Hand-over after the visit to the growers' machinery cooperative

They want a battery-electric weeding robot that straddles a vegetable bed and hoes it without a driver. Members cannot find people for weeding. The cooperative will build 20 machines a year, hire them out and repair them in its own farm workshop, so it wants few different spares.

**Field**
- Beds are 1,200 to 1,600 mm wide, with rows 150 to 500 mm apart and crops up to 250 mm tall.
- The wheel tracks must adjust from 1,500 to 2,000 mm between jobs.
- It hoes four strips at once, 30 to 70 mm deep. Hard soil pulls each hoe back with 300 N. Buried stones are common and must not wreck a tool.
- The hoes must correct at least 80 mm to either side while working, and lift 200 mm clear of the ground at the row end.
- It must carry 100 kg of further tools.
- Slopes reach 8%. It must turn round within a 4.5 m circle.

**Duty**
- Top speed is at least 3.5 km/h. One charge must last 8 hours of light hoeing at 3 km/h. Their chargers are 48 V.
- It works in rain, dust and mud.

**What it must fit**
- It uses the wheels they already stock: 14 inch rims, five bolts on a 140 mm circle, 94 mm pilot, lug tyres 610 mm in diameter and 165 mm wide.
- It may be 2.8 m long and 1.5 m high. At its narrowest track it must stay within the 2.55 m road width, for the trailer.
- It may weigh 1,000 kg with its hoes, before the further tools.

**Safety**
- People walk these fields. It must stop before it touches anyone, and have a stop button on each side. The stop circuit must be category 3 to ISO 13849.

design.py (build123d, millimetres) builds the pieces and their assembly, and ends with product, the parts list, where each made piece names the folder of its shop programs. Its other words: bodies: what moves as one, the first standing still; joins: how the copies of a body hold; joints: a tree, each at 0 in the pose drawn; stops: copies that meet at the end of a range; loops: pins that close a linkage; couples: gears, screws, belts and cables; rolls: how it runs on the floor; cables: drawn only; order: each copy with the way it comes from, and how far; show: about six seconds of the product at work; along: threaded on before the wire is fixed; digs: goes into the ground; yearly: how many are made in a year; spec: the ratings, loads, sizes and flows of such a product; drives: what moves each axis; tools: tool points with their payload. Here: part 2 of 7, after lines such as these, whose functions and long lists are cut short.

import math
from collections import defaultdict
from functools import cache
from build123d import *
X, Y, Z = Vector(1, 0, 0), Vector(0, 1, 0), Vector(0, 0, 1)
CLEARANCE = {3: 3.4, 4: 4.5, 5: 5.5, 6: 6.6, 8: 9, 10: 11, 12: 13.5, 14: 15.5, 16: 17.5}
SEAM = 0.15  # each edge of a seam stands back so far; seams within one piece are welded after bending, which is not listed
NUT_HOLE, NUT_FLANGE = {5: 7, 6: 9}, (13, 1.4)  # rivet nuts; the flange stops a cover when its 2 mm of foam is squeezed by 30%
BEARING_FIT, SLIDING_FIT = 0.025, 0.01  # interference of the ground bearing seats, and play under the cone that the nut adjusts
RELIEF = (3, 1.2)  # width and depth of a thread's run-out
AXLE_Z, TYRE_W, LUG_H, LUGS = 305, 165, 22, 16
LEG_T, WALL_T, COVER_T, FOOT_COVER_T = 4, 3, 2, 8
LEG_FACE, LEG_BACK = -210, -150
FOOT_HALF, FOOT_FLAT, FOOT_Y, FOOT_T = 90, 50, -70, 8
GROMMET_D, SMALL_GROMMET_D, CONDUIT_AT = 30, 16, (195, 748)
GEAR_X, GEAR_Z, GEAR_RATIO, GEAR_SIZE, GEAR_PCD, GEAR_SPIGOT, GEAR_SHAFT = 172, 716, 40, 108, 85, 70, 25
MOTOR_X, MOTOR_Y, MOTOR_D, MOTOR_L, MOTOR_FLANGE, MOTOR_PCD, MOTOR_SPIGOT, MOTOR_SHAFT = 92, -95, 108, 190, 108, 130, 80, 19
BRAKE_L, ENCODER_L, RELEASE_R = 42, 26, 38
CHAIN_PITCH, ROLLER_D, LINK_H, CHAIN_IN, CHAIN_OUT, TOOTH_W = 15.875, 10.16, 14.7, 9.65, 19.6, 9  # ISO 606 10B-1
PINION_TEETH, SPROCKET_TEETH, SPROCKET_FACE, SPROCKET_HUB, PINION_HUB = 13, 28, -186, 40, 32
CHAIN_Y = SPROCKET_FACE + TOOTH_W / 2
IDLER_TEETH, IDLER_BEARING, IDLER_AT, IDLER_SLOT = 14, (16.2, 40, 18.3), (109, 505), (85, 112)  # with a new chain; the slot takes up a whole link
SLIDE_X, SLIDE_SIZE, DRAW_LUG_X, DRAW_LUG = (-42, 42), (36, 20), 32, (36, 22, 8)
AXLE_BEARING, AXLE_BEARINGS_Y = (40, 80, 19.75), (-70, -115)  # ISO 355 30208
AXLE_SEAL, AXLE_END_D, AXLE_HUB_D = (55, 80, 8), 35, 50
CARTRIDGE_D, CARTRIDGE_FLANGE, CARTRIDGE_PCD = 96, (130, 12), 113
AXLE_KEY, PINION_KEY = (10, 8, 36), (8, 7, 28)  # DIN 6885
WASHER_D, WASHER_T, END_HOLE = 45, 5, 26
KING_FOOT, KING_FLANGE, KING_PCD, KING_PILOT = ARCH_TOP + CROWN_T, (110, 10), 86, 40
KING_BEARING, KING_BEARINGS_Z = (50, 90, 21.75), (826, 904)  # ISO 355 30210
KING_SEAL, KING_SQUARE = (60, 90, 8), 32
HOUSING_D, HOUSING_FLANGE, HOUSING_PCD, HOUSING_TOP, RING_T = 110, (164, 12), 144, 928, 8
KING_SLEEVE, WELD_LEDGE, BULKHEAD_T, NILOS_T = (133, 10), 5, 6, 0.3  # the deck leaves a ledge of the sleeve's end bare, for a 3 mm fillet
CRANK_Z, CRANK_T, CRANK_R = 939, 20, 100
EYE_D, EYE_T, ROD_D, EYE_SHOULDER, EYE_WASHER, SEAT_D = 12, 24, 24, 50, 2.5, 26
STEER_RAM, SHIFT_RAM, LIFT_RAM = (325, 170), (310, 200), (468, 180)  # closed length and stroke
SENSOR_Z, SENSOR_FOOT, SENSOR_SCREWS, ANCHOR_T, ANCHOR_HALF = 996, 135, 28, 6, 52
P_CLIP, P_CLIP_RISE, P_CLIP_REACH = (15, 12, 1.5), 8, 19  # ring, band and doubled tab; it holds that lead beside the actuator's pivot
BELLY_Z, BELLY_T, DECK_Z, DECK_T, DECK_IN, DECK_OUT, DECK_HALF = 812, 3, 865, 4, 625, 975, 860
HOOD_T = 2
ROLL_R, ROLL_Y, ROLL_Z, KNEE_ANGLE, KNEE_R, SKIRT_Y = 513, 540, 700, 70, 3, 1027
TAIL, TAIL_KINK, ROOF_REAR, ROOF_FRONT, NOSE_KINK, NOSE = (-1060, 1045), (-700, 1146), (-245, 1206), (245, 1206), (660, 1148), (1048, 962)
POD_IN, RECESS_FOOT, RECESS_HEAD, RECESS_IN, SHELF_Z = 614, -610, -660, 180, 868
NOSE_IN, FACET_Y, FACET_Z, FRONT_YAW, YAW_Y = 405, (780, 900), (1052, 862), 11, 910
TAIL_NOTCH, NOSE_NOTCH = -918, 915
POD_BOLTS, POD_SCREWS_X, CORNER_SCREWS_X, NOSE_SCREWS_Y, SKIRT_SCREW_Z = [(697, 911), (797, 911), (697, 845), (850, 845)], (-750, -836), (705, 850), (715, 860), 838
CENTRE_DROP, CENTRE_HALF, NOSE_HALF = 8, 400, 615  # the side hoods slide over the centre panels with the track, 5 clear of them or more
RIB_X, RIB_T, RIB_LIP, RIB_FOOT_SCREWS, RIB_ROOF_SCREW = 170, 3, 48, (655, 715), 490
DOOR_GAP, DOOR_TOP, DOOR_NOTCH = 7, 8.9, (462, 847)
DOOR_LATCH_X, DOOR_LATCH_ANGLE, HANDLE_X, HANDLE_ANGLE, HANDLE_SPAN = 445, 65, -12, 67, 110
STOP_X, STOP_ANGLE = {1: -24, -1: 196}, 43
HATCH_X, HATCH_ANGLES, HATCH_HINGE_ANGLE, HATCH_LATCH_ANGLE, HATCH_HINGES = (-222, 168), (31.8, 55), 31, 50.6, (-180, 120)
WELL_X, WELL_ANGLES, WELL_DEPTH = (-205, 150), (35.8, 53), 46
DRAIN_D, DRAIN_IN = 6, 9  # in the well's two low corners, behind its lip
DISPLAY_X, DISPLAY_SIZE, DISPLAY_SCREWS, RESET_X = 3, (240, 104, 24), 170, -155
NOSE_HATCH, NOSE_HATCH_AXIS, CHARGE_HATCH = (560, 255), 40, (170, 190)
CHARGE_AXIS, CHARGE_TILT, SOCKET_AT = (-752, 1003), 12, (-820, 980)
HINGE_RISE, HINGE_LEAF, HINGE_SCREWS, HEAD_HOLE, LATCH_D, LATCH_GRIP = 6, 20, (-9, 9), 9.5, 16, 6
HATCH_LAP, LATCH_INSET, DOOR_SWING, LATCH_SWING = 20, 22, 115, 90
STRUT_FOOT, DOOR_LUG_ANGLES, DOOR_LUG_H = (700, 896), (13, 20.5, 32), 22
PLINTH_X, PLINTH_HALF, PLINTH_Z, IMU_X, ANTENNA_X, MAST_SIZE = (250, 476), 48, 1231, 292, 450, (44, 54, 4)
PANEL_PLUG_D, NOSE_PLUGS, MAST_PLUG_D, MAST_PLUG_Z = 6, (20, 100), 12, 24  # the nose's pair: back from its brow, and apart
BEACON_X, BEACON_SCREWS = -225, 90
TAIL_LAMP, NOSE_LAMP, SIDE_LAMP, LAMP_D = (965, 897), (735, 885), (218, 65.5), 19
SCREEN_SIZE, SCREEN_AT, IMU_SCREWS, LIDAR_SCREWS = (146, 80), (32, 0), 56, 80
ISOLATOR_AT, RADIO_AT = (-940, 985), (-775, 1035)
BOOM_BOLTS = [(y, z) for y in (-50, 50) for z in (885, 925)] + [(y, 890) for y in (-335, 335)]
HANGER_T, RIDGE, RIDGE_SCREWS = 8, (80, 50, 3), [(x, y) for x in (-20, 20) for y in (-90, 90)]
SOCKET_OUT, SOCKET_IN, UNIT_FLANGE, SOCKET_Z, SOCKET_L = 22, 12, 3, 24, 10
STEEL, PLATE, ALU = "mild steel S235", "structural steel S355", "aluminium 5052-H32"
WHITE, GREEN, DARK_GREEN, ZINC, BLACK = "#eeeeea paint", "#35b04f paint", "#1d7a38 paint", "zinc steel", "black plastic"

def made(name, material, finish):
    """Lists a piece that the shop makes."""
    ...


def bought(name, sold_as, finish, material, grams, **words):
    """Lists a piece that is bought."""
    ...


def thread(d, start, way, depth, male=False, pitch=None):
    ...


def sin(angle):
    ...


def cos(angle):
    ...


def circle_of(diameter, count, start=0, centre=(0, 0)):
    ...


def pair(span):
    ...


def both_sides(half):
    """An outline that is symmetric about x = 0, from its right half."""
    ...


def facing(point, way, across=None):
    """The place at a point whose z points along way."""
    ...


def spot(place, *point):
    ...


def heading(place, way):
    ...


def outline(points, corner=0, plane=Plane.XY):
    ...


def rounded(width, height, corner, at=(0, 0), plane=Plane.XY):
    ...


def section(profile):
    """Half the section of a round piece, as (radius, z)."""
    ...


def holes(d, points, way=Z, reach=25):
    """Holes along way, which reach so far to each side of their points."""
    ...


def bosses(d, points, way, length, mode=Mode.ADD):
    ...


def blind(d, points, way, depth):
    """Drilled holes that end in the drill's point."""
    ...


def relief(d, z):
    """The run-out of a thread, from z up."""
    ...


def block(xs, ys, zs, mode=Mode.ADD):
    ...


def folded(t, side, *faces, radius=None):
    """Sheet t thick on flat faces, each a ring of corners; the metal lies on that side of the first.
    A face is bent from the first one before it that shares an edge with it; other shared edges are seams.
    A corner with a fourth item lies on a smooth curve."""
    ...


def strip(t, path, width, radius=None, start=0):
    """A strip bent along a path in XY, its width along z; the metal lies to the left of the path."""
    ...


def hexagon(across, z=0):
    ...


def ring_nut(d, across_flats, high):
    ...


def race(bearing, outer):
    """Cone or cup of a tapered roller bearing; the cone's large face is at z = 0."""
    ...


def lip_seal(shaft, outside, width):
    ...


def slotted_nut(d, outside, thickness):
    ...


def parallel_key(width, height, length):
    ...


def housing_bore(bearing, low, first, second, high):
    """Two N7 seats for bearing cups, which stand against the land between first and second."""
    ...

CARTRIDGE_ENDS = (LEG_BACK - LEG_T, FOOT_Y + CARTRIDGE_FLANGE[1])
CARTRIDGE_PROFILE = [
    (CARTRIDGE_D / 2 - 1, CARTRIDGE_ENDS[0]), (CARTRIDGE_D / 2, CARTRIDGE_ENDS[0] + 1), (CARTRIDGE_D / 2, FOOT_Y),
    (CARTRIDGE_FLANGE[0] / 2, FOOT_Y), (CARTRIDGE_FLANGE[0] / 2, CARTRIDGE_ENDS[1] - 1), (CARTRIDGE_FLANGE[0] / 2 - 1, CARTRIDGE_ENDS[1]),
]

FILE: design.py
CARTRIDGE_BORE = housing_bore(AXLE_BEARING, CARTRIDGE_ENDS[0], AXLE_BEARINGS_Y[1], AXLE_BEARINGS_Y[0] - AXLE_BEARING[2], CARTRIDGE_ENDS[1])


@made("Axle housing", PLATE, ZINC)
def make_axle_housing():
    with BuildPart() as part:
        revolve(section(CARTRIDGE_PROFILE + CARTRIDGE_BORE[::-1]), Axis.Z)
        holes(CLEARANCE[8], [(*at, FOOT_Y) for at in circle_of(CARTRIDGE_PCD, 6)])
    return part.part


@bought("Axle bearing cone", "tapered roller bearing 30208, 40 x 80 x 19.75", "steel", "steel", 270)
def make_axle_bearing_cone():
    return race(AXLE_BEARING, False)


@bought("Axle bearing cup", "tapered roller bearing 30208, 40 x 80 x 19.75", "steel", "steel", 150)
def make_axle_bearing_cup():
    return race(AXLE_BEARING, True)


@bought("Axle seal", "shaft seal 55 x 80 x 8 NBR", "black rubber", "rubber NBR", 35)
def make_axle_seal():
    return lip_seal(*AXLE_SEAL)


@bought("Axle nut", "self-locking bearing nut KM8, M40 x 1.5", "steel", "steel", 85, threads=[thread(40, (0, 0, 0), Z, 9, pitch=1.5)])
def make_axle_nut():
    return slotted_nut(AXLE_BEARING[0], 58, 9)


@bought("Axle key", "parallel key DIN 6885 A 10 x 8 x 36", "steel", "steel", 21)
def make_axle_key():
    return parallel_key(*AXLE_KEY)


@made("End washer", STEEL, ZINC)
def make_end_washer():
    with BuildPart() as part:
        bosses(WASHER_D, [(0, 0, 0)], Z, WASHER_T)
        holes(13, [(0, 0)])
    return part.part


# ---- Chain drive
def pitch_radius(teeth):
    return CHAIN_PITCH / 2 / sin(180 / teeth)


def toothed_disc(teeth):
    r = pitch_radius(teeth)
    with BuildSketch() as disc:
        Circle(r + 3.5)
        with PolarLocations(r, teeth):
            Circle(ROLLER_D / 2 + 0.1, mode=Mode.SUBTRACT)
            Polygon((-2.2, -4.6), (6, -8.4), (6, 8.4), (-2.2, 4.6), align=None, mode=Mode.SUBTRACT)
    return disc.sketch


def sprocket(teeth, bore, hub, key, keyways):
    """Teeth from z = 0, hub behind them; the keyways reach to these values of x."""
    r = pitch_radius(teeth)
    with BuildPart() as part:
        extrude(toothed_disc(teeth), TOOTH_W)
        bosses(2 * r - LINK_H - 0.1, [(0, 0, 0)], Z, TOOTH_W + 6)
        bosses(min(2 * r - LINK_H - 0.1, 62), [(0, 0, 0)], Z, hub)
        holes(bore, [(0, 0)], reach=40)
        block(keyways, (-key / 2, key / 2), (0, hub), Mode.SUBTRACT)
    return part.part


@bought("Axle sprocket", "sprocket 10B-1, 28 teeth, hardened, bore 35 H7 with two keyways", "blackened steel", "steel", 1800)
def make_axle_sprocket():
    return sprocket(SPROCKET_TEETH, AXLE_END_D, SPROCKET_HUB, AXLE_KEY[0], [i * (AXLE_END_D / 2 + 3.3) for i in (-1, 1)])


@bought("Drive sprocket", "sprocket 10B-1, 13 teeth, hardened, bore 25 H7 with keyway", "blackened steel", "steel", 440)
def make_drive_sprocket():
    return sprocket(PINION_TEETH, GEAR_SHAFT, PINION_HUB, PINION_KEY[0], (0, GEAR_SHAFT / 2 + 3.3))


def chain_run(offset):
    """Spans and arcs of the chain, so far outside its pitch line; its back runs over the idler."""
    wheels = [(Vector(0, AXLE_Z), pitch_radius(SPROCKET_TEETH) + offset), (Vector(IDLER_AT), offset - pitch_radius(IDLER_TEETH)), (Vector(GEAR_X, GEAR_Z), pitch_radius(PINION_TEETH) + offset)]
    spans = []
    for (a, ra), (b, rb) in zip(wheels, wheels[1:] + wheels[:1]):
        out = (b - a).normalized().rotate(Axis.Z, -math.degrees(math.acos((ra - rb) / (b - a).length)))
        spans.append(Edge.make_line(a + out * ra, b + out * rb))
    return spans, [Edge.make_tangent_arc(a @ 1, a % 1, b @ 0) for a, b in zip(spans, spans[1:] + spans[:1])]


@bought("Chain", "roller chain 10B-1, 78 links with joining link", "blackened steel", "steel", 1150)
def make_chain():
    """Its plates are drawn as two bands, with the rollers of the free spans"""
    outer, inner = (Wire([*spans, *arcs]) for spans, arcs in (chain_run(LINK_H / 2), chain_run(-LINK_H / 2)))
    rollers = [span @ (k * CHAIN_PITCH / span.length) for span in chain_run(0)[0] for k in range(3, int(span.length / CHAIN_PITCH) - 2)]
    with BuildPart() as part:
        for i in (-1, 1):
            extrude(Pos(0, 0, i * CHAIN_IN / 2) * Face(outer, [inner]), (CHAIN_OUT - CHAIN_IN) / 2, dir=Z * i)
        bosses(ROLLER_D, [at - Z * CHAIN_IN / 2 for at in rollers], Z, CHAIN_IN)
    return part.part


IDLER = "idler sprocket 10B-1, 14 teeth, on a sealed ball bearing 16.2 x 40 x 18.3, greased for life"
IDLER_RING = [(IDLER_BEARING[0] / 2, IDLER_BEARING[2] / 2), (12, IDLER_BEARING[2] / 2), (12, 3), (15, 3)]
IDLER_SPACER = (30, LEG_BACK - LEG_T - CHAIN_Y - IDLER_BEARING[2] / 2, 16.5)  # outside, length and bore


def idler_ring(play=0):
    """The bearing's inner ring with its balls, as one."""
    half = [(r + play, z + play) for r, z in IDLER_RING]
    return section(half + [(r, -z) for r, z in reversed(half)])


@bought("Idler sprocket", IDLER, "blackened steel", "steel", 210)
def make_idler_sprocket():
    with BuildPart() as part:
        extrude(toothed_disc(IDLER_TEETH), TOOTH_W / 2, both=True)
        Cylinder(pitch_radius(IDLER_TEETH) - LINK_H / 2 - 0.05, 12)
        holes(2 * IDLER_RING[1][0], [(0, 0)])
        revolve(idler_ring(0.05), Axis.Z, mode=Mode.SUBTRACT)
    return part.part


@bought("Idler bearing", IDLER, "steel", "steel", 50)
def make_idler_bearing():
    with BuildPart() as part:
        revolve(idler_ring(), Axis.Z)
    return part.part


@made("Idler spacer", STEEL, ZINC)
def make_idler_spacer():
    with BuildPart() as part:
        bosses(IDLER_SPACER[0], [(0, 0, 0)], Z, IDLER_SPACER[1])
        holes(IDLER_SPACER[2], [(0, 0)])
    return part.part


DRAW_STUD, DRAW_SEAT = (8, 60), 14


@made("Slot cover", STEEL, ZINC)
def make_slot_cover():
    """The nut of the idler's bolt. It keeps the slot shut at any setting, and a stud in its end draws the chain tight."""
    with BuildPart() as part:
        extrude(rounded(SLIDE_X[1] - SLIDE_X[0], SLIDE_SIZE[0], 6, (sum(SLIDE_X) / 2, 0)), SLIDE_SIZE[1])
        holes(16, [(0, 0)])
        blind(DRAW_STUD[0], [(SLIDE_X[0], 0, SLIDE_SIZE[1] / 2)], X, DRAW_SEAT + 5)
    return part.part


@made("Draw lug", STEEL, WHITE)
def make_draw_lug():
    """It stands on the leg at y = 0."""
    with BuildPart() as part:
        extrude(outline(both_sides([(DRAW_LUG[0] / 2, 0), (DRAW_LUG[0] / 2 - 7, DRAW_LUG[1])])), DRAW_LUG[2])
        holes(CLEARANCE[8], [(0, SLIDE_SIZE[1] / 2)])
    return part.part


# ---- Gearmotor, about the point where its two axes cross
GEARBOX = "right-angle hypoid gearbox reducer, ratio 40, 180 Nm, 360 Nm in an emergency stop, output shaft 25, input flange 80"
MOTOR = "brushless motor 48 V 1 kW 3000 rpm with encoder and 4 Nm 24 V spring brake with hand-release screws"
GEAR_FACE, MOTOR_FACE = LEG_BACK - MOTOR_Y, MOTOR_X - GEAR_X
GEAR_HOLES = [(x, GEAR_FACE, z) for x, z in circle_of(GEAR_PCD, 4, 45)]
MOTOR_HOLES = [(MOTOR_FACE, y, z) for y, z in circle_of(MOTOR_PCD, 4, 45)]
MOTOR_TAIL = MOTOR_FACE - MOTOR_L
GEAR_SHAFT_END = SPROCKET_FACE + 1 - MOTOR_Y
MOTOR_PLUG, BUMPER_PLUG, GEAR_WHEEL = (MOTOR_TAIL - 4, -MOTOR_D / 2 - 12, 0), (MOTOR_TAIL + 48, -22, -60), (60, 34)


@bought("Gearbox", GEARBOX, "aluminium", "aluminium", 4400, threads=[thread(8, at, Y, 16) for at in GEAR_HOLES] + [thread(8, at, X, 14) for at in MOTOR_HOLES])
def make_gearbox():
    with BuildPart() as part:
        extrude(rounded(GEAR_SIZE, GEAR_SIZE, 16, plane=Plane.XZ.offset(-GEAR_FACE)), -104)
        extrude(rounded(MOTOR_FLANGE, MOTOR_FLANGE, 12, plane=Plane.YZ.offset(MOTOR_FACE)), 14)
        bosses(84, [(MOTOR_FACE, 0, 0)], X, 40)
        bosses(GEAR_SPIGOT, [(0, GEAR_FACE, 0)], -Y, LEG_T - 1)
        bosses(GEAR_SHAFT + 5.1, [(0, GEAR_FACE - LEG_T, 0)], Y, 96, Mode.SUBTRACT)
        bosses(MOTOR_SPIGOT + 0.1, [(MOTOR_FACE, 0, 0)], X, 4, Mode.SUBTRACT)
        bosses(30.1, [(MOTOR_FACE, 0, 0)], X, 80, Mode.SUBTRACT)
        bosses(44.1, [(MOTOR_FACE + 19.95, 0, 0)], X, 14.1, Mode.SUBTRACT)
        bosses(GEAR_WHEEL[0] + 0.2, [(0, -GEAR_WHEEL[1] / 2 - 0.05, 0)], Y, GEAR_WHEEL[1] + 0.1, Mode.SUBTRACT)
        bosses(8, GEAR_HOLES, Y, 16, Mode.SUBTRACT)
        bosses(8, MOTOR_HOLES, X, 14, Mode.SUBTRACT)
    return part.part


@bought("Gearbox input", GEARBOX, "steel", "steel", 300)
def make_gearbox_input():
    with BuildPart() as part:
        bosses(30, [(MOTOR_FACE + 5, 0, 0)], X, -MOTOR_FACE - 5.2 - GEAR_WHEEL[0] / 2)
        bosses(44, [(MOTOR_FACE + 20, 0, 0)], X, 14)
        bosses(MOTOR_SHAFT, [(MOTOR_FACE, 0, 0)], X, 42, Mode.SUBTRACT)
        block((MOTOR_FACE, MOTOR_FACE + 42), (-3, 3), (0, 12.3), Mode.SUBTRACT)
    return part.part


@bought("Gearbox output", GEARBOX, "steel", "steel", 1400, threads=[thread(12, (0, GEAR_SHAFT_END, 0), Y, 28)])
def make_gearbox_output():
    """With its key, which points to +x."""
    with BuildPart() as part:
        bosses(GEAR_SHAFT, [(0, GEAR_SHAFT_END, 0)], Y, PINION_HUB - 1)
        bosses(GEAR_SHAFT + 5, [(0, 33, 0)], -Y, 34 - GEAR_SHAFT_END - PINION_HUB)
        bosses(GEAR_WHEEL[0], [(0, -GEAR_WHEEL[1] / 2, 0)], Y, GEAR_WHEEL[1])
        block((8.5, 8.5 + PINION_KEY[1]), (GEAR_SHAFT_END + 1, GEAR_SHAFT_END + 1 + PINION_KEY[2]), (-PINION_KEY[0] / 2, PINION_KEY[0] / 2))
        bosses(12, [(0, GEAR_SHAFT_END, 0)], Y, 28, Mode.SUBTRACT)
    return part.part


@bought("Motor stator", MOTOR, "aluminium", "aluminium", 5200)
def make_motor_stator():
    with BuildPart() as part:
        with BuildSketch(Plane.YZ.offset(MOTOR_FACE)):
            Circle(MOTOR_D / 2 - 7)
            with PolarLocations(MOTOR_D / 2 - 5, 20):
                Rectangle(10, 3)
        extrude(amount=-MOTOR_L)
        extrude(rounded(MOTOR_FLANGE, MOTOR_FLANGE, 12, plane=Plane.YZ.offset(MOTOR_FACE)), -12)
        bosses(MOTOR_SPIGOT, [(MOTOR_FACE, 0, 0)], X, 3)
        block((MOTOR_TAIL + 8, MOTOR_TAIL + 88), (-30, -MOTOR_D / 2 - 28), (-34, 34))  # terminal box
        bosses(20, [MOTOR_PLUG], X, 14)
        bosses(10, [BUMPER_PLUG], Z, 22)
        bosses(MOTOR_SHAFT + 0.1, [(MOTOR_TAIL, 0, 0)], X, MOTOR_L + 3, Mode.SUBTRACT)
        bosses(56, [(MOTOR_TAIL + 20, 0, 0)], X, MOTOR_L - 45, Mode.SUBTRACT)
        holes(CLEARANCE[8], MOTOR_HOLES, X, 13)
    return part.part


@bought("Motor rotor", MOTOR, "steel", "steel", 2100)
def make_motor_rotor():
    with BuildPart() as part:
        bosses(MOTOR_SHAFT, [(MOTOR_FACE + 40, 0, 0)], -X, 40 + MOTOR_L + BRAKE_L + 14)
        bosses(55, [(MOTOR_TAIL + 20.2, 0, 0)], X, MOTOR_L - 45.4)
        block((MOTOR_FACE + 8, MOTOR_FACE + 38), (-3, 3), (0, 12))
    return part.part


@bought("Motor brake", MOTOR, "blackened steel", "steel", 1100)
def make_motor_brake():
    """Its two screws, turned in, hold it off so that a dead machine can be towed."""
    with BuildPart() as part:
        bosses(92, [(MOTOR_TAIL, 0, 0)], -X, BRAKE_L)
        with BuildSketch(Plane.YZ.offset(MOTOR_TAIL - BRAKE_L)):
            with Locations(*[(0, i * RELEASE_R) for i in (-1, 1)]):
                RegularPolygon(4, 6, major_radius=False)
        extrude(amount=-8)
        holes(MOTOR_SHAFT + 0.1, [(MOTOR_TAIL, 0, 0)], X, BRAKE_L)
    return part.part


@bought("Motor encoder", MOTOR, BLACK, "PA6", 150)
def make_motor_encoder():
    with BuildPart() as part:
        bosses(58, [(MOTOR_TAIL - BRAKE_L, 0, 0)], -X, ENCODER_L)
        bosses(MOTOR_SHAFT + 0.1, [(MOTOR_TAIL - BRAKE_L, 0, 0)], -X, 15, Mode.SUBTRACT)
    return part.part


# ---- Steering, at its height above the floor
KING_THREAD = (KING_BEARINGS_Z[1] + KING_BEARING[2] - RELIEF[0] - 1, CRANK_Z)  # M50 x 1.5 for a KM10 nut; it runs out under the cone
KING_TOP, KING_SEAT, KING_SLIDE = CRANK_Z + CRANK_T - 1, KING_BEARING[0] + BEARING_FIT, KING_BEARING[0] - SLIDING_FIT
KING_STEP = KING_BEARINGS_Z[0] + KING_BEARING[2]  # the tight seat is only as long as its cone
KING_PROFILE = [
    (KING_PILOT / 2 - 1, KING_FOOT - 8), (KING_PILOT / 2, KING_FOOT - 7), (KING_PILOT / 2, KING_FOOT), (KING_FLANGE[0] / 2, KING_FOOT), (KING_FLANGE[0] / 2, KING_FOOT + KING_FLANGE[1]),
    (KING_SEAL[0] / 2, KING_FOOT + KING_FLANGE[1]), (KING_SEAL[0] / 2, KING_BEARINGS_Z[0] - 2), (KING_SEAL[0] / 2 - 1, KING_BEARINGS_Z[0]), (KING_SEAT / 2, KING_BEARINGS_Z[0]),
    (KING_SEAT / 2, KING_STEP), (KING_SLIDE / 2, KING_STEP + 1), (KING_SLIDE / 2, KING_THREAD[0]), (KING_BEARING[0] / 2, KING_THREAD[0] + RELIEF[0]),
    (KING_BEARING[0] / 2, CRANK_Z - 1), (KING_BEARING[0] / 2 - 1, CRANK_Z), (21, CRANK_Z), (21, KING_TOP - 1), (20, KING_TOP),
]


@made("Kingpin", "alloy steel 42CrMo4", ZINC)
def make_kingpin():
    with BuildPart() as part:
        revolve(section([(0, KING_FOOT - 8), *KING_PROFILE, (0, KING_TOP)]), Axis.Z)
        relief(KING_BEARING[0], KING_THREAD[0])
        with BuildSketch(Plane.XY.offset(CRANK_Z)):
            Rectangle(60, 60)
            Rectangle(KING_SQUARE - 0.05, KING_SQUARE - 0.05, mode=Mode.SUBTRACT)
        extrude(amount=CRANK_T, mode=Mode.SUBTRACT)
        holes(CLEARANCE[10], [(*at, KING_FOOT) for at in circle_of(KING_PCD, 6, 30)], reach=12)
        blind(12, [(0, 0, KING_TOP)], -Z, END_HOLE)
    return part.part


HOUSING_SEAT = DECK_Z + RING_T
HOUSING_PROFILE = [
    (HOUSING_D / 2 - 1, BELLY_Z), (HOUSING_D / 2, BELLY_Z + 1), (HOUSING_D / 2, HOUSING_SEAT), (HOUSING_FLANGE[0] / 2, HOUSING_SEAT), (HOUSING_FLANGE[0] / 2, HOUSING_SEAT + HOUSING_FLANGE[1]),
    (HOUSING_D / 2, HOUSING_SEAT + HOUSING_FLANGE[1]), (HOUSING_D / 2, HOUSING_TOP - 1), (HOUSING_D / 2 - 1, HOUSING_TOP),
]
HOUSING_BORE = housing_bore(KING_BEARING, BELLY_Z, KING_BEARINGS_Z[0] + KING_BEARING[2], KING_BEARINGS_Z[1], HOUSING_TOP)


@made("Kingpin housing", PLATE, "black paint")
def make_kingpin_housing():
    with BuildPart() as part:
        revolve(section(HOUSING_PROFILE + HOUSING_BORE[::-1]), Axis.Z)
        holes(CLEARANCE[8], [(*at, HOUSING_SEAT) for at in circle_of(HOUSING_PCD, 6)])
    return part.part


@bought("Kingpin bearing cone", "tapered roller bearing 30210, 50 x 90 x 21.75", "steel", "steel", 350)
def make_kingpin_bearing_cone():
    return race(KING_BEARING, False)


@bought("Kingpin bearing cup", "tapered roller bearing 30210, 50 x 90 x 21.75", "steel", "steel", 190)
def make_kingpin_bearing_cup():
    return race(KING_BEARING, True)


@bought("Kingpin seal", "shaft seal 60 x 90 x 8 NBR", "black rubber", "rubber NBR", 45)
def make_kingpin_seal():
    return lip_seal(*KING_SEAL)


@bought("Kingpin nut", "self-locking bearing nut KM10, M50 x 1.5", "steel", "steel", 140, threads=[thread(50, (0, 0, 0), Z, 11, pitch=1.5)])
def make_kingpin_nut():
    return slotted_nut(KING_BEARING[0], 70, 11)


@bought("Kingpin shield", "Nilos sealing ring 30210 AV", ZINC, "steel", 10)
def make_kingpin_shield():
    """The nut clamps it on the cone, and its lip runs on the cup."""
    bore, lip = KING_BEARING[0] / 2 + 0.05, KING_BEARING[1] / 2 - 2.5
    with BuildPart() as part:
        revolve(section([(bore, 0), (lip, 0), (lip, -2.98), (lip + NILOS_T, -2.98), (lip + NILOS_T, NILOS_T), (bore, NILOS_T)]), Axis.Z)
    return part.part


@made("Steering crank", PLATE, GREEN)
def make_steering_crank():
    with BuildPart() as part:
        with BuildSketch():
            Circle(36)
            with Locations((0, -CRANK_R)):
                Circle(18)
            Polygon(*both_sides([(35.4, -6.5), (17.7, -CRANK_R - 3.2)]), align=None)
            Rectangle(KING_SQUARE, KING_SQUARE, mode=Mode.SUBTRACT)
        extrude(amount=CRANK_T)
        holes(EYE_D, [(0, -CRANK_R)])
    return part.part


@bought("Magnet screw", "M12 x 25 screw with the position magnet of the angle sensor in its head", "steel", "stainless steel 304", 38, threads=[thread(12, (0, 0, 0), -Z, 25, True)])
def make_magnet_screw():
    with BuildPart() as part:
        extrude(hexagon(18), 10)
        bosses(12, [(0, 0, 0)], -Z, 25)
    return part.part


SENSOR_HOLES = [(i * SENSOR_SCREWS / 2, 0, 0) for i in (-1, 1)]


@bought("Angle sensor", "contactless absolute angle sensor 12 V, CANopen, M12 plug, brass inserts", BLACK, "PA6", 70, threads=[thread(4, at, -Z, 10) for at in SENSOR_HOLES])
def make_angle_sensor():
    with BuildPart() as part:
        bosses(42, [(0, 0, 0)], -Z, 20)
        bosses(12, [(0, 0, -10)], Y, 34)
        bosses(4, SENSOR_HOLES, -Z, 10, Mode.SUBTRACT)
    return part.part


@made("Sensor bracket", STEEL, ZINC)
def make_sensor_bracket():
    """Drawn as (y, z) of the leg."""
    with BuildPart() as part:
        add(strip(WALL_T, [(-22, SENSOR_Z), (SENSOR_FOOT - 28, SENSOR_Z), (SENSOR_FOOT - 28, DECK_Z), (SENSOR_FOOT + 14, DECK_Z)], 50, start=-25))
        holes(CLEARANCE[4], [(0, SENSOR_Z, x) for x, _, _ in SENSOR_HOLES], Y, 5)
        holes(CLEARANCE[6], [(SENSOR_FOOT, DECK_Z, x) for x, _, _ in SENSOR_HOLES], Y, 5)
    return part.part


RAM_PLUG = (196, 0, -58)


def actuator_case(closed, stroke):
    """Along x from its rear eye, with the motor below the tube."""
    with BuildPart() as part:
        extrude(rounded(45, 30, 14, (7.5, 0)), EYE_T / 2, both=True)
        extrude(rounded(60, 116, 20, (0, -30), Plane.YZ.offset(22)), 50)
        extrude(rounded(46, 46, 8, plane=Plane.YZ.offset(72)), closed - 97)
        bosses(55, [(72, 0, RAM_PLUG[2])], X, 112)
        bosses(14, [RAM_PLUG], -X, 14)
        bosses(ROD_D + 6.2, [(35, 0, 0)], X, stroke + 12, Mode.SUBTRACT)
        bosses(ROD_D + 0.1, [(35, 0, 0)], X, closed, Mode.SUBTRACT)
        holes(EYE_D + 0.1, [(0, 0)])
    return part.part


def actuator_rod(closed):
    """Back along -x from its eye."""
    with BuildPart() as part:
        extrude(rounded(36, 30, 14, (-3, 0)), EYE_T / 2, both=True)
        bosses(ROD_D, [(-18, 0, 0)], -X, closed - 53)
        bosses(ROD_D + 6, [(35 - closed, 0, 0)], X, 12)
        holes(EYE_D + 0.1, [(0, 0)])
    return part.part


STEER_UNIT, SHIFT_UNIT, LIFT_UNIT = (
    f"linear actuator 48 V {rating}, stroke {stroke}, with holding brake, position feedback and end switches"
    for rating, (_, stroke) in (("7 A, 4.5 kN, 50 mm/s free and 25 loaded", STEER_RAM), ("7 A, 4 kN, 50 mm/s free and 30 loaded", SHIFT_RAM), ("8 A, 6.8 kN, 20 mm/s", LIFT_RAM))
)


@bought("Steering actuator", STEER_UNIT, "grey paint", "aluminium", 3600)
def make_steering_actuator():
    return actuator_case(*STEER_RAM)

@bought("Steering actuator rod", STEER_UNIT, "chrome", "steel", 700)
def make_steering_actuator_rod():
    return actuator_rod(STEER_RAM[0])


@bought("Shift actuator", SHIFT_UNIT, "grey paint", "aluminium", 3700)
def make_shift_actuator():
    return actuator_case(*SHIFT_RAM)


@bought("Shift actuator rod", SHIFT_UNIT, "chrome", "steel", 700)
def make_shift_actuator_rod():
    return actuator_rod(SHIFT_RAM[0])


@bought("Lift actuator", LIFT_UNIT, "grey paint", "aluminium", 4500)
def make_lift_actuator():
    return actuator_case(*LIFT_RAM)


@bought("Lift actuator rod", LIFT_UNIT, "chrome", "steel", 1100)
def make_lift_actuator_rod():
    return actuator_rod(LIFT_RAM[0])


@made("Actuator anchor", PLATE, WHITE)
def make_actuator_anchor():
    """A bridge on the deck, drawn across the beam; the eye screw stands at z = 0. Both walls are tapped for the P-clip, so it fits at either end."""
    top = CRANK_Z + CRANK_T
    with BuildPart() as part:
        add(strip(ANCHOR_T, [(ANCHOR_HALF, DECK_Z), (ANCHOR_HALF, top), (-ANCHOR_HALF, top), (-ANCHOR_HALF, DECK_Z)], 105, radius=8, start=-90))
        holes(EYE_D, [(0, top, 0)], Y, 8)
        holes(5, [(i * ANCHOR_HALF, DECK_Z + SOCKET_Z + P_CLIP_REACH, 0) for i in (-1, 1)], X, 8)
    return part.part


@made("Anchor boss", PLATE, WHITE)
def make_anchor_boss():
    """Under the bridge, it makes the eye screw's seat as long as that in the crank."""
    with BuildPart() as part:
        bosses(SEAT_D, [(0, 0, 0)], Z, CRANK_T - ANCHOR_T)
        holes(EYE_D, [(0, 0)])
    return part.part


# ---- The hood's skin: one rolled flank, cut by the roof's planes
ROOF_LINE = [TAIL, TAIL_KINK, ROOF_REAR, ROOF_FRONT, NOSE_KINK, NOSE]


def drawn_in(side):
    """The front corner's flank draws in toward the nose."""
    return Pos(NOSE_KINK[0], side * YAW_Y) * Rot(0, 0, -side * FRONT_YAW) * Pos(0, -side * YAW_Y)


YAWED = drawn_in(1)


def level(x):
    (x0, z0), (x1, z1) = next((a, b) for a, b in zip(ROOF_LINE, ROOF_LINE[1:]) if x <= b[0])
    return z0 + (z1 - z0) * (x - x0) / (x1 - x0)


def roll_angle(z):
    return math.degrees(math.acos((z - ROLL_Z) / ROLL_R))


def on_roll(x, angle, out=0):
    return Vector(x, ROLL_Y + (ROLL_R + out) * sin(angle), ROLL_Z + (ROLL_R + out) * cos(angle))


def roll_place(x, angle, out=HOOD_T, side=1):
    """On the flank: z points outward and y down the slope."""
    return Rot(0, 0, 90 - 90 * side) * Pos(on_roll(side * x, angle, out)) * Rot(-angle, 0, 0)


def roof_plane(a, b):
    return Plane(origin=(a[0], 0, a[1]), z_dir=(a[1] - b[1], 0, b[0] - a[0]))


def roll_x(plane, angle, frame=Location()):
    """Where the flank's line at that angle meets a plane."""
    return (plane.origin - spot(frame, on_roll(0, angle))).dot(plane.z_dir) / heading(frame, X).dot(plane.z_dir)


def steps(first, last, count=6):
    return [first + (last - first) * k / count for k in range(count + 1)]


def curve(points):
    return [tuple(points[0]), *[(*point, "smooth") for point in points[1:-1]], tuple(points[-1])]


def roll_edge(plane, first, last, frame=Location()):
    return curve([spot(frame, on_roll(roll_x(plane, angle, frame), angle)) for angle in steps(first, last)])


def trim_roll(plane, first, last, way, gap=0.3, lower=0, frame=Location()):
    """Takes away the rolled sheet beyond a plane, with an edge that is square to the sheet."""
    edge = [(roll_x(plane, angle - lower, frame) - way * gap, angle) for angle in steps(first, last)]
    cuts = [Wire.make_polygon([on_roll(x, a, -15), on_roll(x, a, 15), on_roll(1200 * way, a, 15), on_roll(1200 * way, a, -15)]) for x, a in edge]
    add(Solid.make_loft(cuts), mode=Mode.SUBTRACT)


def flank(x, top, bottom=None):
    """The section of the rolled flank from that angle down, with its skirt unless it ends at bottom."""
    knee = Vector(0, sin(KNEE_ANGLE), cos(KNEE_ANGLE))
    centre = Vector(0, SKIRT_Y - KNEE_R, ROLL_Z + (ROLL_R - KNEE_R - (SKIRT_Y - KNEE_R - ROLL_Y) * knee.Y) / knee.Z) + X * x
    edges, ends = [], []
    for out in (0, HOOD_T):
        last = bottom or KNEE_ANGLE
        edges.append(Edge.make_three_point_arc(*(on_roll(x, angle, out) for angle in steps(top, last, 2))))
        ends.append([on_roll(x, top, out), on_roll(x, last, out)])
        if not bottom:
            a, b, c = (centre + way * (KNEE_R + out) for way in (knee, (knee + Y).normalized(), Y))
            edges += [Edge.make_line(ends[-1][1], a), Edge.make_three_point_arc(a, b, c), Edge.make_line(c, (x, c.Y, BELLY_Z))]
            ends[-1][1] = Vector(x, c.Y, BELLY_Z)
    return Face(Wire(edges + [Edge.make_line(a, b) for a, b in zip(*ends)]))


def wedge(xs, first, last, mode=Mode.SUBTRACT):
    """All that lies near the flank between two angles."""
    rim = Wire.make_polygon([on_roll(xs[0], first, -25), on_roll(xs[0], last, -25), on_roll(xs[0], last, 45), on_roll(xs[0], first, 45)])
    add(Solid.extrude(Face(rim), X * (xs[1] - xs[0])), mode=mode)


def roll_holes(d, places):
    with Locations(*[roll_place(x, angle) for x, angle in places]):
        Cylinder(d / 2, 12, mode=Mode.SUBTRACT)


def handed(shape):
    return mirror(shape, Plane.XZ)


def recess_x(z):
    return RECESS_FOOT + (RECESS_HEAD - RECESS_FOOT) * (z - BELLY_Z) / (level(RECESS_HEAD) - BELLY_Z)


TAIL_PLANE, REAR_PLANE = roof_plane(TAIL, TAIL_KINK), roof_plane(TAIL_KINK, ROOF_REAR)
FRONT_PLANE, NOSE_PLANE = roof_plane(ROOF_FRONT, NOSE_KINK), roof_plane(NOSE_KINK, NOSE)
FACET_CORNERS = [(NOSE[0], FACET_Y[0], NOSE[1]), (NOSE[0], FACET_Y[1], FACET_Z[1]), roll_edge(NOSE_PLANE, 40, roll_angle(FACET_Z[0]), YAWED)[-1]]
FACET_PLANE = Face(Wire.make_polygon(FACET_CORNERS)).location_at(0.5, 0.5)
FACET_PLANE = Plane(origin=FACET_CORNERS[0], z_dir=heading(FACET_PLANE, Z))
NOTCH_ANGLE = KNEE_ANGLE - 0.5
LEAF_ANGLE = math.degrees(HINGE_LEAF / (ROLL_R + HOOD_T))
DOOR_AXIS_OUT = (ROLL_R + HINGE_RISE) / cos(LEAF_ANGLE) - ROLL_R
DOOR_AXIS_ANGLE = math.degrees(math.acos((ROOF_REAR[1] + HOOD_T + HINGE_RISE - ROLL_Z) / (ROLL_R + DOOR_AXIS_OUT)))
DOOR_AXIS = on_roll(0, DOOR_AXIS_ANGLE, DOOR_AXIS_OUT)
DOOR_X = (TAIL_KINK[0] + DOOR_GAP, NOSE_KINK[0] - DOOR_GAP)
CHARGE_PLACE = facing((CHARGE_AXIS[0], HOOD_T - POD_IN, CHARGE_AXIS[1]), Y, (sin(CHARGE_TILT), 0, -cos(CHARGE_TILT)))
NOSE_PLACE = facing((NOSE_KINK[0], 0, NOSE_KINK[1] - CENTRE_DROP), NOSE_PLANE.z_dir, -Y) * Pos(0, NOSE_HATCH_AXIS, HOOD_T)
HATCH_START = HINGE_RISE + 1
ISOLATOR_SCREWS, RADIO_SCREWS, TERMINAL_POT, POT_ENTRY = 56, 90, (36, 58), 42


def hatch_hinges(size):
    return [i * (size[0] / 2 - 45) for i in (-1, 1)]


def hinge_screws(hinges):
    return [x + step for x in hinges for step in HINGE_SCREWS]


def hatch_latch(size):
    return HATCH_START + size[1] - HATCH_LAP - LATCH_INSET


def hatch_opening(place, size):
    """The opening under a flat hatch, with the holes for its hinges."""
    top, bottom = 2 * HINGE_LEAF - 2, HATCH_START + size[1] - HATCH_LAP
    extrude(rounded(size[0] - 2 * HATCH_LAP, bottom - top, 8, (0, (top + bottom) / 2), Plane(place)), 5, both=True, mode=Mode.SUBTRACT)
    for d, y in ((CLEARANCE[4], -HINGE_LEAF), (HEAD_HOLE, HINGE_LEAF)):
        holes(d, [spot(place, x, y, 0) for x in hinge_screws(hatch_hinges(size))], heading(place, Z), 5)


def flat_hatch(size):
    with BuildPart() as part:
        extrude(rounded(*size, 5, (0, HATCH_START + size[1] / 2)), HOOD_T)
        holes(CLEARANCE[4], [(x, HINGE_LEAF) for x in hinge_screws(hatch_hinges(size))])
        holes(LATCH_D + 0.3, [(0, hatch_latch(size))])
    return part.part


def pod_top(side):
    """Top, tail and inner wall of a rear pod."""
    tail, kink, tip = roll_angle(TAIL[1]), roll_angle(TAIL_KINK[1]), ROOF_REAR[0] - 15
    back, corner = (TAIL[0], POD_IN, TAIL[1]), (TAIL_KINK[0], POD_IN, TAIL_KINK[1])
    faces = [[back, *roll_edge(TAIL_PLANE, tail, kink), corner], [corner, *roll_edge(REAR_PLANE, kink, roll_angle(level(tip))), (tip, POD_IN, level(tip))]]
    faces.append([back, *curve([on_roll(TAIL[0], angle) for angle in steps(tail, NOTCH_ANGLE)]), (TAIL[0], 985, BELLY_Z), (TAIL[0], POD_IN, BELLY_Z)])
    faces.append([back, corner, (RECESS_HEAD, POD_IN, level(RECESS_HEAD)), (RECESS_FOOT, POD_IN, BELLY_Z), (TAIL[0], POD_IN, BELLY_Z)])
    with BuildPart() as part:
        add(folded(HOOD_T, Z, *faces))
        holes(CLEARANCE[10], [(TAIL[0], y, z) for y, z in POD_BOLTS], X, 5)
        holes(LAMP_D, [(TAIL[0], *TAIL_LAMP)], X, 5)
        if side > 0:
            for (x, z), span, way in ((ISOLATOR_AT, ISOLATOR_SCREWS, TERMINAL_POT[0] + 1), (RADIO_AT, RADIO_SCREWS, 16)):
                holes(CLEARANCE[5], [(x + i * span / 2, POD_IN, z) for i in (-1, 1)], Y, 5)
                holes(way, [(x, POD_IN, z)], Y, 5)
        else:
            mirror(about=Plane.XZ, mode=Mode.REPLACE)
            hatch_opening(CHARGE_PLACE, CHARGE_HATCH)
    return part.part


@made("Left pod top", ALU, GREEN)
def make_left_pod_top():
    return pod_top(1)


@made("Right pod top", ALU, GREEN)
def make_right_pod_top():
    return pod_top(-1)


@made("Left pod flank", ALU, GREEN)
def make_left_pod_flank():
    kink, tail = roll_angle(TAIL_KINK[1]), roll_angle(TAIL[1])
    with BuildPart() as part:
        extrude(flank(TAIL[0] + SEAM, kink + 0.6), TAIL_KINK[0] - TAIL[0] - SEAM, dir=X)
        trim_roll(TAIL_PLANE, kink, tail + 1, -1, gap=1)
        wedge((TAIL[0] - 5, TAIL_NOTCH), NOTCH_ANGLE, 85)  # way out for the corner tube
        holes(CLEARANCE[6], [(x, SKIRT_Y, SKIRT_SCREW_Z) for x in POD_SCREWS_X], Y, 5)
    return part.part


@made("Right pod flank", ALU, GREEN)
def make_right_pod_flank():
    return handed(make_left_pod_flank())


RECESS_WAY = Vector(RECESS_HEAD - RECESS_FOOT, 0, level(RECESS_HEAD) - BELLY_Z)
RECESS_OUT = Y.cross(RECESS_WAY).normalized() * -1
RECESS_SPAN = POD_IN - HOOD_T - RECESS_IN


@made("Recess wall", ALU, GREEN)
def make_recess_wall():
    with BuildPart() as part:
        block((-RECESS_SPAN / 2, RECESS_SPAN / 2), (0, RECESS_WAY.length - 4), (0, HOOD_T))
    return part.part


@made("Recess gusset", ALU, GREEN)
def make_recess_gusset():
    """From the corner of the recess: x along the pod, y along the wall."""
    with BuildPart() as part:
        with BuildSketch():
            with BuildLine():
                Polyline((310, 10), (310, 0), (0, 0), (0, 270), (10, 270))
                ThreePointArc((10, 270), (95, 85), (310, 10))
            make_face()
        extrude(amount=HOOD_T / 2, both=True)
    return part.part


@made("Left nose corner", ALU, GREEN)
def make_left_nose_corner():
    kink, facet, tip = roll_angle(NOSE_KINK[1]), roll_angle(FACET_Z[0]), ROOF_FRONT[0] + 15
    crease, brow = (NOSE_KINK[0], NOSE_IN, NOSE_KINK[1]), (NOSE[0], NOSE_IN, NOSE[1])
    high, low, _ = FACET_CORNERS
    slope_edge, facet_edge = roll_edge(NOSE_PLANE, kink, facet, YAWED), roll_edge(FACET_PLANE, facet, NOTCH_ANGLE, YAWED)
    cheek = Vector(facet_edge[-1])
    faces = [[crease, *slope_edge, high, brow], [crease, *roll_edge(FRONT_PLANE, kink, roll_angle(level(tip))), (tip, POD_IN - 3, level(tip))]]
    faces.append([brow, high, low, (NOSE[0], FACET_Y[1], BELLY_Z), (NOSE[0], NOSE_IN, BELLY_Z)])
    faces.append([high, *facet_edge, low])
    faces.append([low, tuple(cheek), (cheek.X, cheek.Y, BELLY_Z), (NOSE[0], FACET_Y[1], BELLY_Z)])
    with BuildPart() as part:
        add(folded(HOOD_T, Z, *faces))
        holes(CLEARANCE[6], [(NOSE[0], y, SKIRT_SCREW_Z) for y in NOSE_SCREWS_Y], X, 5)
        holes(LAMP_D, [(NOSE[0], *NOSE_LAMP)], X, 5)
    return part.part


@made("Right nose corner", ALU, GREEN)
def make_right_nose_corner():
    return handed(make_left_nose_corner())


CORNER_SCREWS = [(x - NOSE_KINK[0], SKIRT_Y, SKIRT_SCREW_Z) for x in CORNER_SCREWS_X]


@made("Left nose flank", ALU, GREEN)
def make_left_nose_flank():
    """Along its own axis, before it is turned in toward the nose."""
    kink, facet = roll_angle(NOSE_KINK[1]), roll_angle(FACET_Z[0])
    with BuildPart() as part:
        extrude(flank(-22, kink + 0.6), 380, dir=X)
        trim_roll(Plane.YZ.offset(NOSE_KINK[0]), kink, KNEE_ANGLE + 4, -1, gap=0, frame=YAWED)
        trim_roll(NOSE_PLANE, kink, facet + 1, 1, gap=0.58, frame=YAWED)
        trim_roll(FACET_PLANE, facet - 1, KNEE_ANGLE, 1, gap=SEAM, frame=YAWED)
        wedge((NOSE_NOTCH - NOSE_KINK[0] - 15, 400), NOTCH_ANGLE, 85)  # way out for the corner tube
        holes(CLEARANCE[6], CORNER_SCREWS, Y, 5)
        roll_holes(LAMP_D, [SIDE_LAMP])
    return part.part


@made("Right nose flank", ALU, GREEN)
def make_right_nose_flank():
    return handed(make_left_nose_flank())


def across(a, b, ys, ye=None):
    """A face of the roof between two points of its line, and between two values of y at each."""
    return [(a[0], ys[0], a[1]), (a[0], ys[1], a[1]), *[(b[0], y, b[1]) for y in reversed(ye or ys)]]


DOOR_HINGES, DOOR_HINGE_Y = (-RIB_X, RIB_X), DOOR_AXIS.Y - HINGE_LEAF
WING_EAVE, WING_TIP, WING_TIP_Y = RECESS_HEAD - HOOD_T - 0.5, NOSE_KINK[0] - 10, NOSE_IN - 14


@made("Left roof wing", ALU, WHITE)
def make_left_roof_wing():
    ys, eave, tip = (RECESS_IN, POD_IN - 4), WING_EAVE, WING_TIP
    eave, lip = (eave, level(eave)), (eave + 3.3, level(eave) - 22)
    faces = [across(ROOF_REAR, ROOF_FRONT, ys), across(ROOF_REAR, eave, ys), across(eave, lip, ys), across(ROOF_FRONT, (tip, level(tip)), ys, (WING_TIP_Y, NOSE_IN - 2))]
    with BuildPart() as part:
        add(folded(HOOD_T, Z, *faces))
        holes(CLEARANCE[6], [(x, RIB_ROOF_SCREW, ROOF_REAR[1]) for x in DOOR_HINGES])
        holes(CLEARANCE[4], [(x, DOOR_HINGE_Y, ROOF_REAR[1]) for x in hinge_screws(DOOR_HINGES)])
    return part.part


@made("Right roof wing", ALU, WHITE)
def make_right_roof_wing():
    return handed(make_left_roof_wing())


@made("Hood rib", PLATE, WHITE)
def make_hood_rib():
    """Its two lips point to +x, with their screws at x = 0"""
    web, top, (y0, y1), (y2, y3) = -RIB_LIP / 2, ROOF_REAR[1], (RIB_FOOT_SCREWS[0] - 18, RIB_FOOT_SCREWS[1] + 18), (RIB_ROOF_SCREW - 18, POD_IN - 6)
    lips = [[(web, a, z), (web, b, z), (-web, b, z), (-web, a, z)] for a, b, z in ((y0, y1, DECK_Z), (y2, y3, top))]
    with BuildPart() as part:
        add(folded(RIB_T, X, [(web, y0, DECK_Z), (web, y1, DECK_Z), (web, y1, 1050), (web, y3, top), (web, y2, top), (web, y0, 1030)], *lips))
        holes(CLEARANCE[6], [(0, y, DECK_Z) for y in RIB_FOOT_SCREWS])
        holes(NUT_HOLE[6], [(0, RIB_ROOF_SCREW, top)], reach=5)
        holes(CLEARANCE[4], [(x, DOOR_HINGE_Y, top) for x in HINGE_SCREWS], reach=5)
        holes(6.2, [(web, *STRUT_FOOT)], X, 5)
    return part.part


HANDLE_ENDS = [HANDLE_X + i * HANDLE_SPAN / 2 for i in (-1, 1)]


def door(side):
    with BuildPart() as part:
        extrude(flank(DOOR_X[0], DOOR_TOP), DOOR_X[1] - DOOR_X[0], dir=X)
        for plane, way in ((REAR_PLANE, -1), (FRONT_PLANE, 1)):
            trim_roll(plane, DOOR_TOP - 0.5, 31, way, gap=0, lower=0.45)
        block((-DOOR_NOTCH[0], DOOR_NOTCH[0]), (SKIRT_Y - 5, SKIRT_Y + 5), (BELLY_Z - 5, DOOR_NOTCH[1]), Mode.SUBTRACT)  # clears the side box
        roll_holes(CLEARANCE[4], [(x, DOOR_AXIS_ANGLE + LEAF_ANGLE) for x in hinge_screws(DOOR_HINGES)])
        roll_holes(LATCH_D + 0.3, [(i * DOOR_LATCH_X, DOOR_LATCH_ANGLE) for i in (-1, 1)])
        roll_holes(CLEARANCE[4], [(x, HANDLE_ANGLE) for x in HANDLE_ENDS])
        roll_holes(22.3, [(STOP_X[side], STOP_ANGLE)])  # IEC 60947-5-1 22 mm panel hole
        if side < 0:
            wedge(WELL_X, *WELL_ANGLES)
            roll_holes(CLEARANCE[4], [(x, HATCH_HINGE_ANGLE - LEAF_ANGLE) for x in hinge_screws(HATCH_HINGES)])
            roll_holes(HEAD_HOLE, [(x, HATCH_HINGE_ANGLE + LEAF_ANGLE) for x in hinge_screws(HATCH_HINGES)])
    return part.part


@made("Left door", ALU, WHITE)
def make_left_door():
    return door(1)


@made("Right door", ALU, WHITE)
def make_right_door():
    return handed(door(-1))


@made("Display hatch", ALU, GREEN)
def make_display_hatch():
    """As it lies shut on the right door."""
    with BuildPart() as part:
        with BuildSketch(Plane(origin=(HATCH_X[0], ROLL_Y, ROLL_Z), x_dir=Y, z_dir=X)):
            Circle(ROLL_R + 2 * HOOD_T)
            Circle(ROLL_R + HOOD_T, mode=Mode.SUBTRACT)
        extrude(amount=HATCH_X[1] - HATCH_X[0])
        wedge(HATCH_X, *HATCH_ANGLES, Mode.INTERSECT)
        roll_holes(CLEARANCE[4], [(x, HATCH_HINGE_ANGLE + LEAF_ANGLE) for x in hinge_screws(HATCH_HINGES)])
        roll_holes(LATCH_D + 0.3, [(sum(HATCH_X) / 2, HATCH_LATCH_ANGLE)])
    return handed(part.part)


WELL_ANGLE = sum(WELL_ANGLES) / 2
DISPLAY_HOLES = [(i * DISPLAY_SCREWS / 2, 0, 0) for i in (-1, 1)]


@made("Display well", ALU, WHITE)
def make_display_well():
    """Its floor is at z = 0; the rim follows the door."""
    x0, x1, half = -WELL_X[1] - 3, -WELL_X[0] + 3, DISPLAY_SIZE[1] / 2 + 10
    rims = [WELL_ANGLES[0] - 0.4 - WELL_ANGLE, WELL_ANGLES[1] + 2.2 - WELL_ANGLE]
    arc = lambda x: curve([(x, (ROLL_R - SEAM) * sin(a), (ROLL_R - SEAM) * cos(a) - ROLL_R + WELL_DEPTH) for a in steps(*rims)])
    floor = [(x0, -half, 0), (x1, -half, 0), (x1, half, 0), (x0, half, 0)]
    faces = [floor, [floor[0], floor[1], arc(x1)[0], arc(x0)[0]], [floor[3], floor[2], arc(x1)[-1], arc(x0)[-1]], [floor[0], *arc(x0), floor[3]], [floor[1], *arc(x1), floor[2]]]
    with BuildPart() as part:
        add(folded(HOOD_T, -Z, *faces))
        holes(CLEARANCE[5], [(x - DISPLAY_X, 0) for x, _, _ in DISPLAY_HOLES], reach=5)
        holes(18, [(-DISPLAY_X, 0)], reach=5)
        holes(22.3, [(-RESET_X, 0)], reach=5)  # IEC 60947-5-1 22 mm panel hole
        holes(DRAIN_D, [(x, half - DRAIN_IN) for x in (x0 + DRAIN_IN, x1 - DRAIN_IN)], reach=5)
    return part.part


def lowered(x):
    return (x, level(x) - CENTRE_DROP)


NOSE_PANEL_X = NOSE[0] - CENTRE_DROP
CENTRE_Z = ROOF_REAR[1] - CENTRE_DROP
TAIL_SCREWS = [Vector(recess_x(845) + CENTRE_DROP, y, 845) for y in (-50, 50)]
BEACON_HOLES = pair(BEACON_SCREWS)
NOSE_PLUG_X, NOSE_PLUG_Z = lowered(NOSE_PANEL_X - NOSE_PLUGS[0])
NOSE_HOLES = [Vector(NOSE_PLUG_X, y, NOSE_PLUG_Z) + NOSE_PLANE.z_dir * HOOD_T for y, _, _ in pair(NOSE_PLUGS[1])]


@made("Nose panel", ALU, WHITE)
def make_nose_panel():
    narrow, wide, brow = (-CENTRE_HALF, CENTRE_HALF), (-NOSE_HALF, NOSE_HALF), lowered(NOSE_PANEL_X)
    faces = [across(lowered(NOSE_KINK[0]), brow, wide), across(brow, (NOSE_PANEL_X, BELLY_Z), wide)]
    taper = [(NOSE_KINK[0], NOSE_HALF), (NOSE_KINK[0] - 12, NOSE_HALF), (ROOF_FRONT[0] + 12, CENTRE_HALF), (ROOF_FRONT[0], CENTRE_HALF)]
    faces += [[(x, i * y, lowered(x)[1]) for i in (1, -1) for x, y in taper[::i]], across(lowered(ROOF_FRONT[0]), lowered(0.5), narrow)]
    with BuildPart() as part:
        add(folded(HOOD_T, Z, *faces))
        hatch_opening(NOSE_PLACE, NOSE_HATCH)
        extrude(rounded(200, 76, 10, plane=Plane(origin=(sum(PLINTH_X) / 2, 0, lowered(sum(PLINTH_X) / 2)[1]), x_dir=Y.cross(FRONT_PLANE.z_dir), z_dir=FRONT_PLANE.z_dir)), 5, both=True, mode=Mode.SUBTRACT)
        holes(CLEARANCE[8], [(NOSE_PANEL_X, y, z) for y, z in BOOM_BOLTS], X, 5)
        holes(PANEL_PLUG_D, NOSE_HOLES, NOSE_PLANE.z_dir, 5)
        holes(CLEARANCE[6], [(x, y, CENTRE_Z) for x, y in RIDGE_SCREWS if x > 0])
    return part.part


@made("Tail panel", ALU, WHITE)
def make_tail_panel():
    ys, eave = (-CENTRE_HALF, CENTRE_HALF), lowered(recess_x(level(RECESS_HEAD) - CENTRE_DROP) + CENTRE_DROP)
    faces = [across(lowered(ROOF_REAR[0]), eave, ys), across(eave, (RECESS_FOOT + CENTRE_DROP, BELLY_Z), ys), across(lowered(ROOF_REAR[0]), lowered(-0.5), ys)]
    with BuildPart() as part:
        add(folded(HOOD_T, Z, *faces))
        holes(CLEARANCE[6], [(x, y, CENTRE_Z) for x, y in RIDGE_SCREWS if x < 0])
        holes(CLEARANCE[6], TAIL_SCREWS, RECESS_OUT, 5)
        holes(CLEARANCE[5], [(BEACON_X, y, CENTRE_Z) for y, _, _ in BEACON_HOLES])
        holes(14, [(BEACON_X, 0, CENTRE_Z)])
    return part.part


@made("Nose hatch", ALU, GREEN)
def make_nose_hatch():
    return flat_hatch(NOSE_HATCH)


@made("Charge hatch", ALU, WHITE)
def make_charge_hatch():
    return flat_hatch(CHARGE_HATCH)


@made("Antenna plinth", ALU, WHITE)
def make_antenna_plinth():
    ring = [(PLINTH_X[0], -PLINTH_HALF), (PLINTH_X[1], -PLINTH_HALF), (PLINTH_X[1], PLINTH_HALF), (PLINTH_X[0], PLINTH_HALF)]
    foot = lambda x: lowered(x)[1] + HOOD_T + 0.35
    walls = [[(*a, PLINTH_Z), (*b, PLINTH_Z), (*b, foot(b[0])), (*a, foot(a[0]))] for a, b in zip(ring, ring[1:] + ring[:1])]
    with BuildPart() as part:
        add(folded(HOOD_T, -Z, [(*corner, PLINTH_Z) for corner in ring], *walls))
        holes(CLEARANCE[5], [(IMU_X, y, PLINTH_Z) for y, _, _ in pair(IMU_SCREWS)], reach=5)
        holes(SMALL_GROMMET_D, [(IMU_X, 0, PLINTH_Z), *[(ANTENNA_X + x, y, PLINTH_Z) for x, y, _ in ANTENNA_PLUGS]], reach=5)
    return part.part


MAST_WEB = -MAST_SIZE[0] / 2 - 6


@made("Antenna mast", ALU, WHITE)
def make_antenna_mast():
    """A C, drawn as (y, z)."""
    half, high = MAST_SIZE[0] / 2, MAST_SIZE[1]
    with BuildPart() as part:
        add(strip(MAST_SIZE[2], [(-MAST_WEB, high), (MAST_WEB, high), (MAST_WEB, 0), (-MAST_WEB, 0)], MAST_SIZE[0], radius=4, start=-half))
        holes(16.5, [(0, high, 0)], Y, 5)
        holes(MAST_PLUG_D, [(MAST_WEB, MAST_PLUG_Z, 0)], X, 5)
    return part.part


# ---- Hood fittings
HINGE = "steel friction hinge 40 x 64, adjustable to 7 Nm, offset 2, tapped M4"
LATCH = "quarter-turn latch with T handle, M16 x 1.5"


def hinge_leaf(way, thickness):
    block((-20, 20), (way * 5.8, way * 32), (-thickness, 0))
    holes(4, [(x, way * HINGE_LEAF) for x in HINGE_SCREWS])


@bought("Hinge base", HINGE, BLACK, "steel", 62, threads=[thread(4, (x, -HINGE_LEAF, -HINGE_RISE), Z, HINGE_RISE) for x in HINGE_SCREWS])
def make_hinge_base():
    with BuildPart() as part:
        hinge_leaf(-1, HINGE_RISE)
        for i in (-1, 1):
            bosses(10.6, [(10 * i, 0, 0)], X * i, 10)
            block((10 * i, 20 * i), (-6, 0), (-4, 0))
        bosses(5, [(-10, 0, 0)], X, 20)
    return part.part


@bought("Hinge leaf", HINGE, BLACK, "steel", 42, threads=[thread(4, (x, HINGE_LEAF, HOOD_T - HINGE_RISE), Z, HINGE_RISE - HOOD_T) for x in HINGE_SCREWS])
def make_hinge_leaf():
    with BuildPart() as part:
        hinge_leaf(1, HINGE_RISE - HOOD_T)
        bosses(10.6, [(-9.9, 0, 0)], X, 19.8)
        block((-9.9, 9.9), (0, 6), (HOOD_T - HINGE_RISE, 0))
        holes(5.05, [(0, 0, 0)], X)
    return part.part


@bought("Latch bush", LATCH, BLACK, "zinc", 20, threads=[thread(LATCH_D, (0, 0, 0), -Z, 10, True, 1.5)])
def make_latch_bush():
    with BuildPart() as part:
        revolve(section([(6.05, -10), (LATCH_D / 2, -10), (LATCH_D / 2, 0), (14, 0), (12, 4), (6.05, 4)]), Axis.Z)
    return part.part


@bought("Latch handle", LATCH, BLACK, "zinc", 60, threads=[thread(5, (0, 0, -13), Z, 10)])
def make_latch_handle():
    with BuildPart() as part:
        revolve(section([(0, -10.2), (6, -10.2), (6, 4.1), (9, 4.1), (7, 26), (0, 26)]), Axis.Z)
        with BuildSketch(Plane.XY.offset(24)):
            Ellipse(8, 31)
        extrude(amount=10)
        block((-4, 4), (-4, 4), (-13, -10))
        bosses(5, [(0, 0, -13)], Z, 10, Mode.SUBTRACT)
    return part.part


@bought("Latch cam", "cranked cam for a quarter-turn latch, square 8", ZINC, "steel", 16)
def make_latch_cam():
    with BuildPart() as part:
        extrude(outline([(-9, -10.2), (15, -10.2), (19, -LATCH_GRIP), (32, -LATCH_GRIP), (32, -LATCH_GRIP - 3), (20.5, -LATCH_GRIP - 3), (16.5, -13.2), (-9, -13.2)], plane=Plane.YZ), 8, both=True)
        block((-4.02, 4.02), (-4.02, 4.02), (-20, 0), Mode.SUBTRACT)
    return part.part


@bought("Latch nut", "panel nut M16 x 1.5", ZINC, "steel", 6, threads=[thread(LATCH_D, (0, 0, 0), Z, 5, pitch=1.5)])
def make_latch_nut():
    return ring_nut(LATCH_D, 20, 5)


@bought("Button nut", "panel nut M22 x 1.5", BLACK, "PA6", 4, threads=[thread(22, (0, 0, 0), Z, 6, pitch=1.5)])
def make_button_nut():
    return ring_nut(22, 28, 6)


@made("Latch keeper", STEEL, WHITE)
def make_latch_keeper():
    """Drawn as (y, z)"""
    tip, knee = (spot(roll_place(0, DOOR_LATCH_ANGLE), 0, y, HOOD_T - LATCH_GRIP) for y in (24, 37))
    with BuildPart() as part:
        add(strip(HOOD_T, [(knee.Y - 20, BELLY_Z + BELLY_T), (knee.Y, BELLY_Z + BELLY_T), (knee.Y, knee.Z), (tip.Y, tip.Z)], 40, start=-20))
    return part.part


HANDLE_HOLES = [(i * HANDLE_SPAN / 2, 0, 0) for i in (-1, 1)]


@bought("Door handle", "bow handle 110, round 8, tapped M4", "chrome", "stainless steel 304", 60, threads=[thread(4, at, Z, 10) for at in HANDLE_HOLES])
def make_door_handle():
    with BuildPart() as part:
        with BuildLine() as path:
            FilletPolyline(HANDLE_HOLES[0], (-HANDLE_SPAN / 2, 0, 28), (HANDLE_SPAN / 2, 0, 28), HANDLE_HOLES[1], radius=10)
        with BuildSketch(Plane(origin=HANDLE_HOLES[0])):
            Circle(4)
        sweep(path=path.line)
        bosses(4, HANDLE_HOLES, Z, 10, Mode.SUBTRACT)
    return part.part


TRIM_ANGLES = (31, KNEE_ANGLE)


@bought("Door trim", "self-gripping edge trim EPDM 14 x 6 for 2 mm sheet, 350 long", "black rubber", "rubber EPDM", 30)
def make_door_trim():
    """On a door's edge at x = 0, open toward -x, curved about the x axis."""
    with BuildPart() as part:
        with BuildSketch(Plane.XZ.rotated((-TRIM_ANGLES[0], 0, 0))):
            with Locations((-2, ROLL_R + HOOD_T / 2)):
                RectangleRounded(14, 6, 1.5)
            with Locations((-6, ROLL_R + HOOD_T / 2)):
                Rectangle(12, HOOD_T - 0.5, mode=Mode.SUBTRACT)
        revolve(axis=Axis((0, 0, 0), -X), revolution_arc=TRIM_ANGLES[1] - TRIM_ANGLES[0])
    return part.part
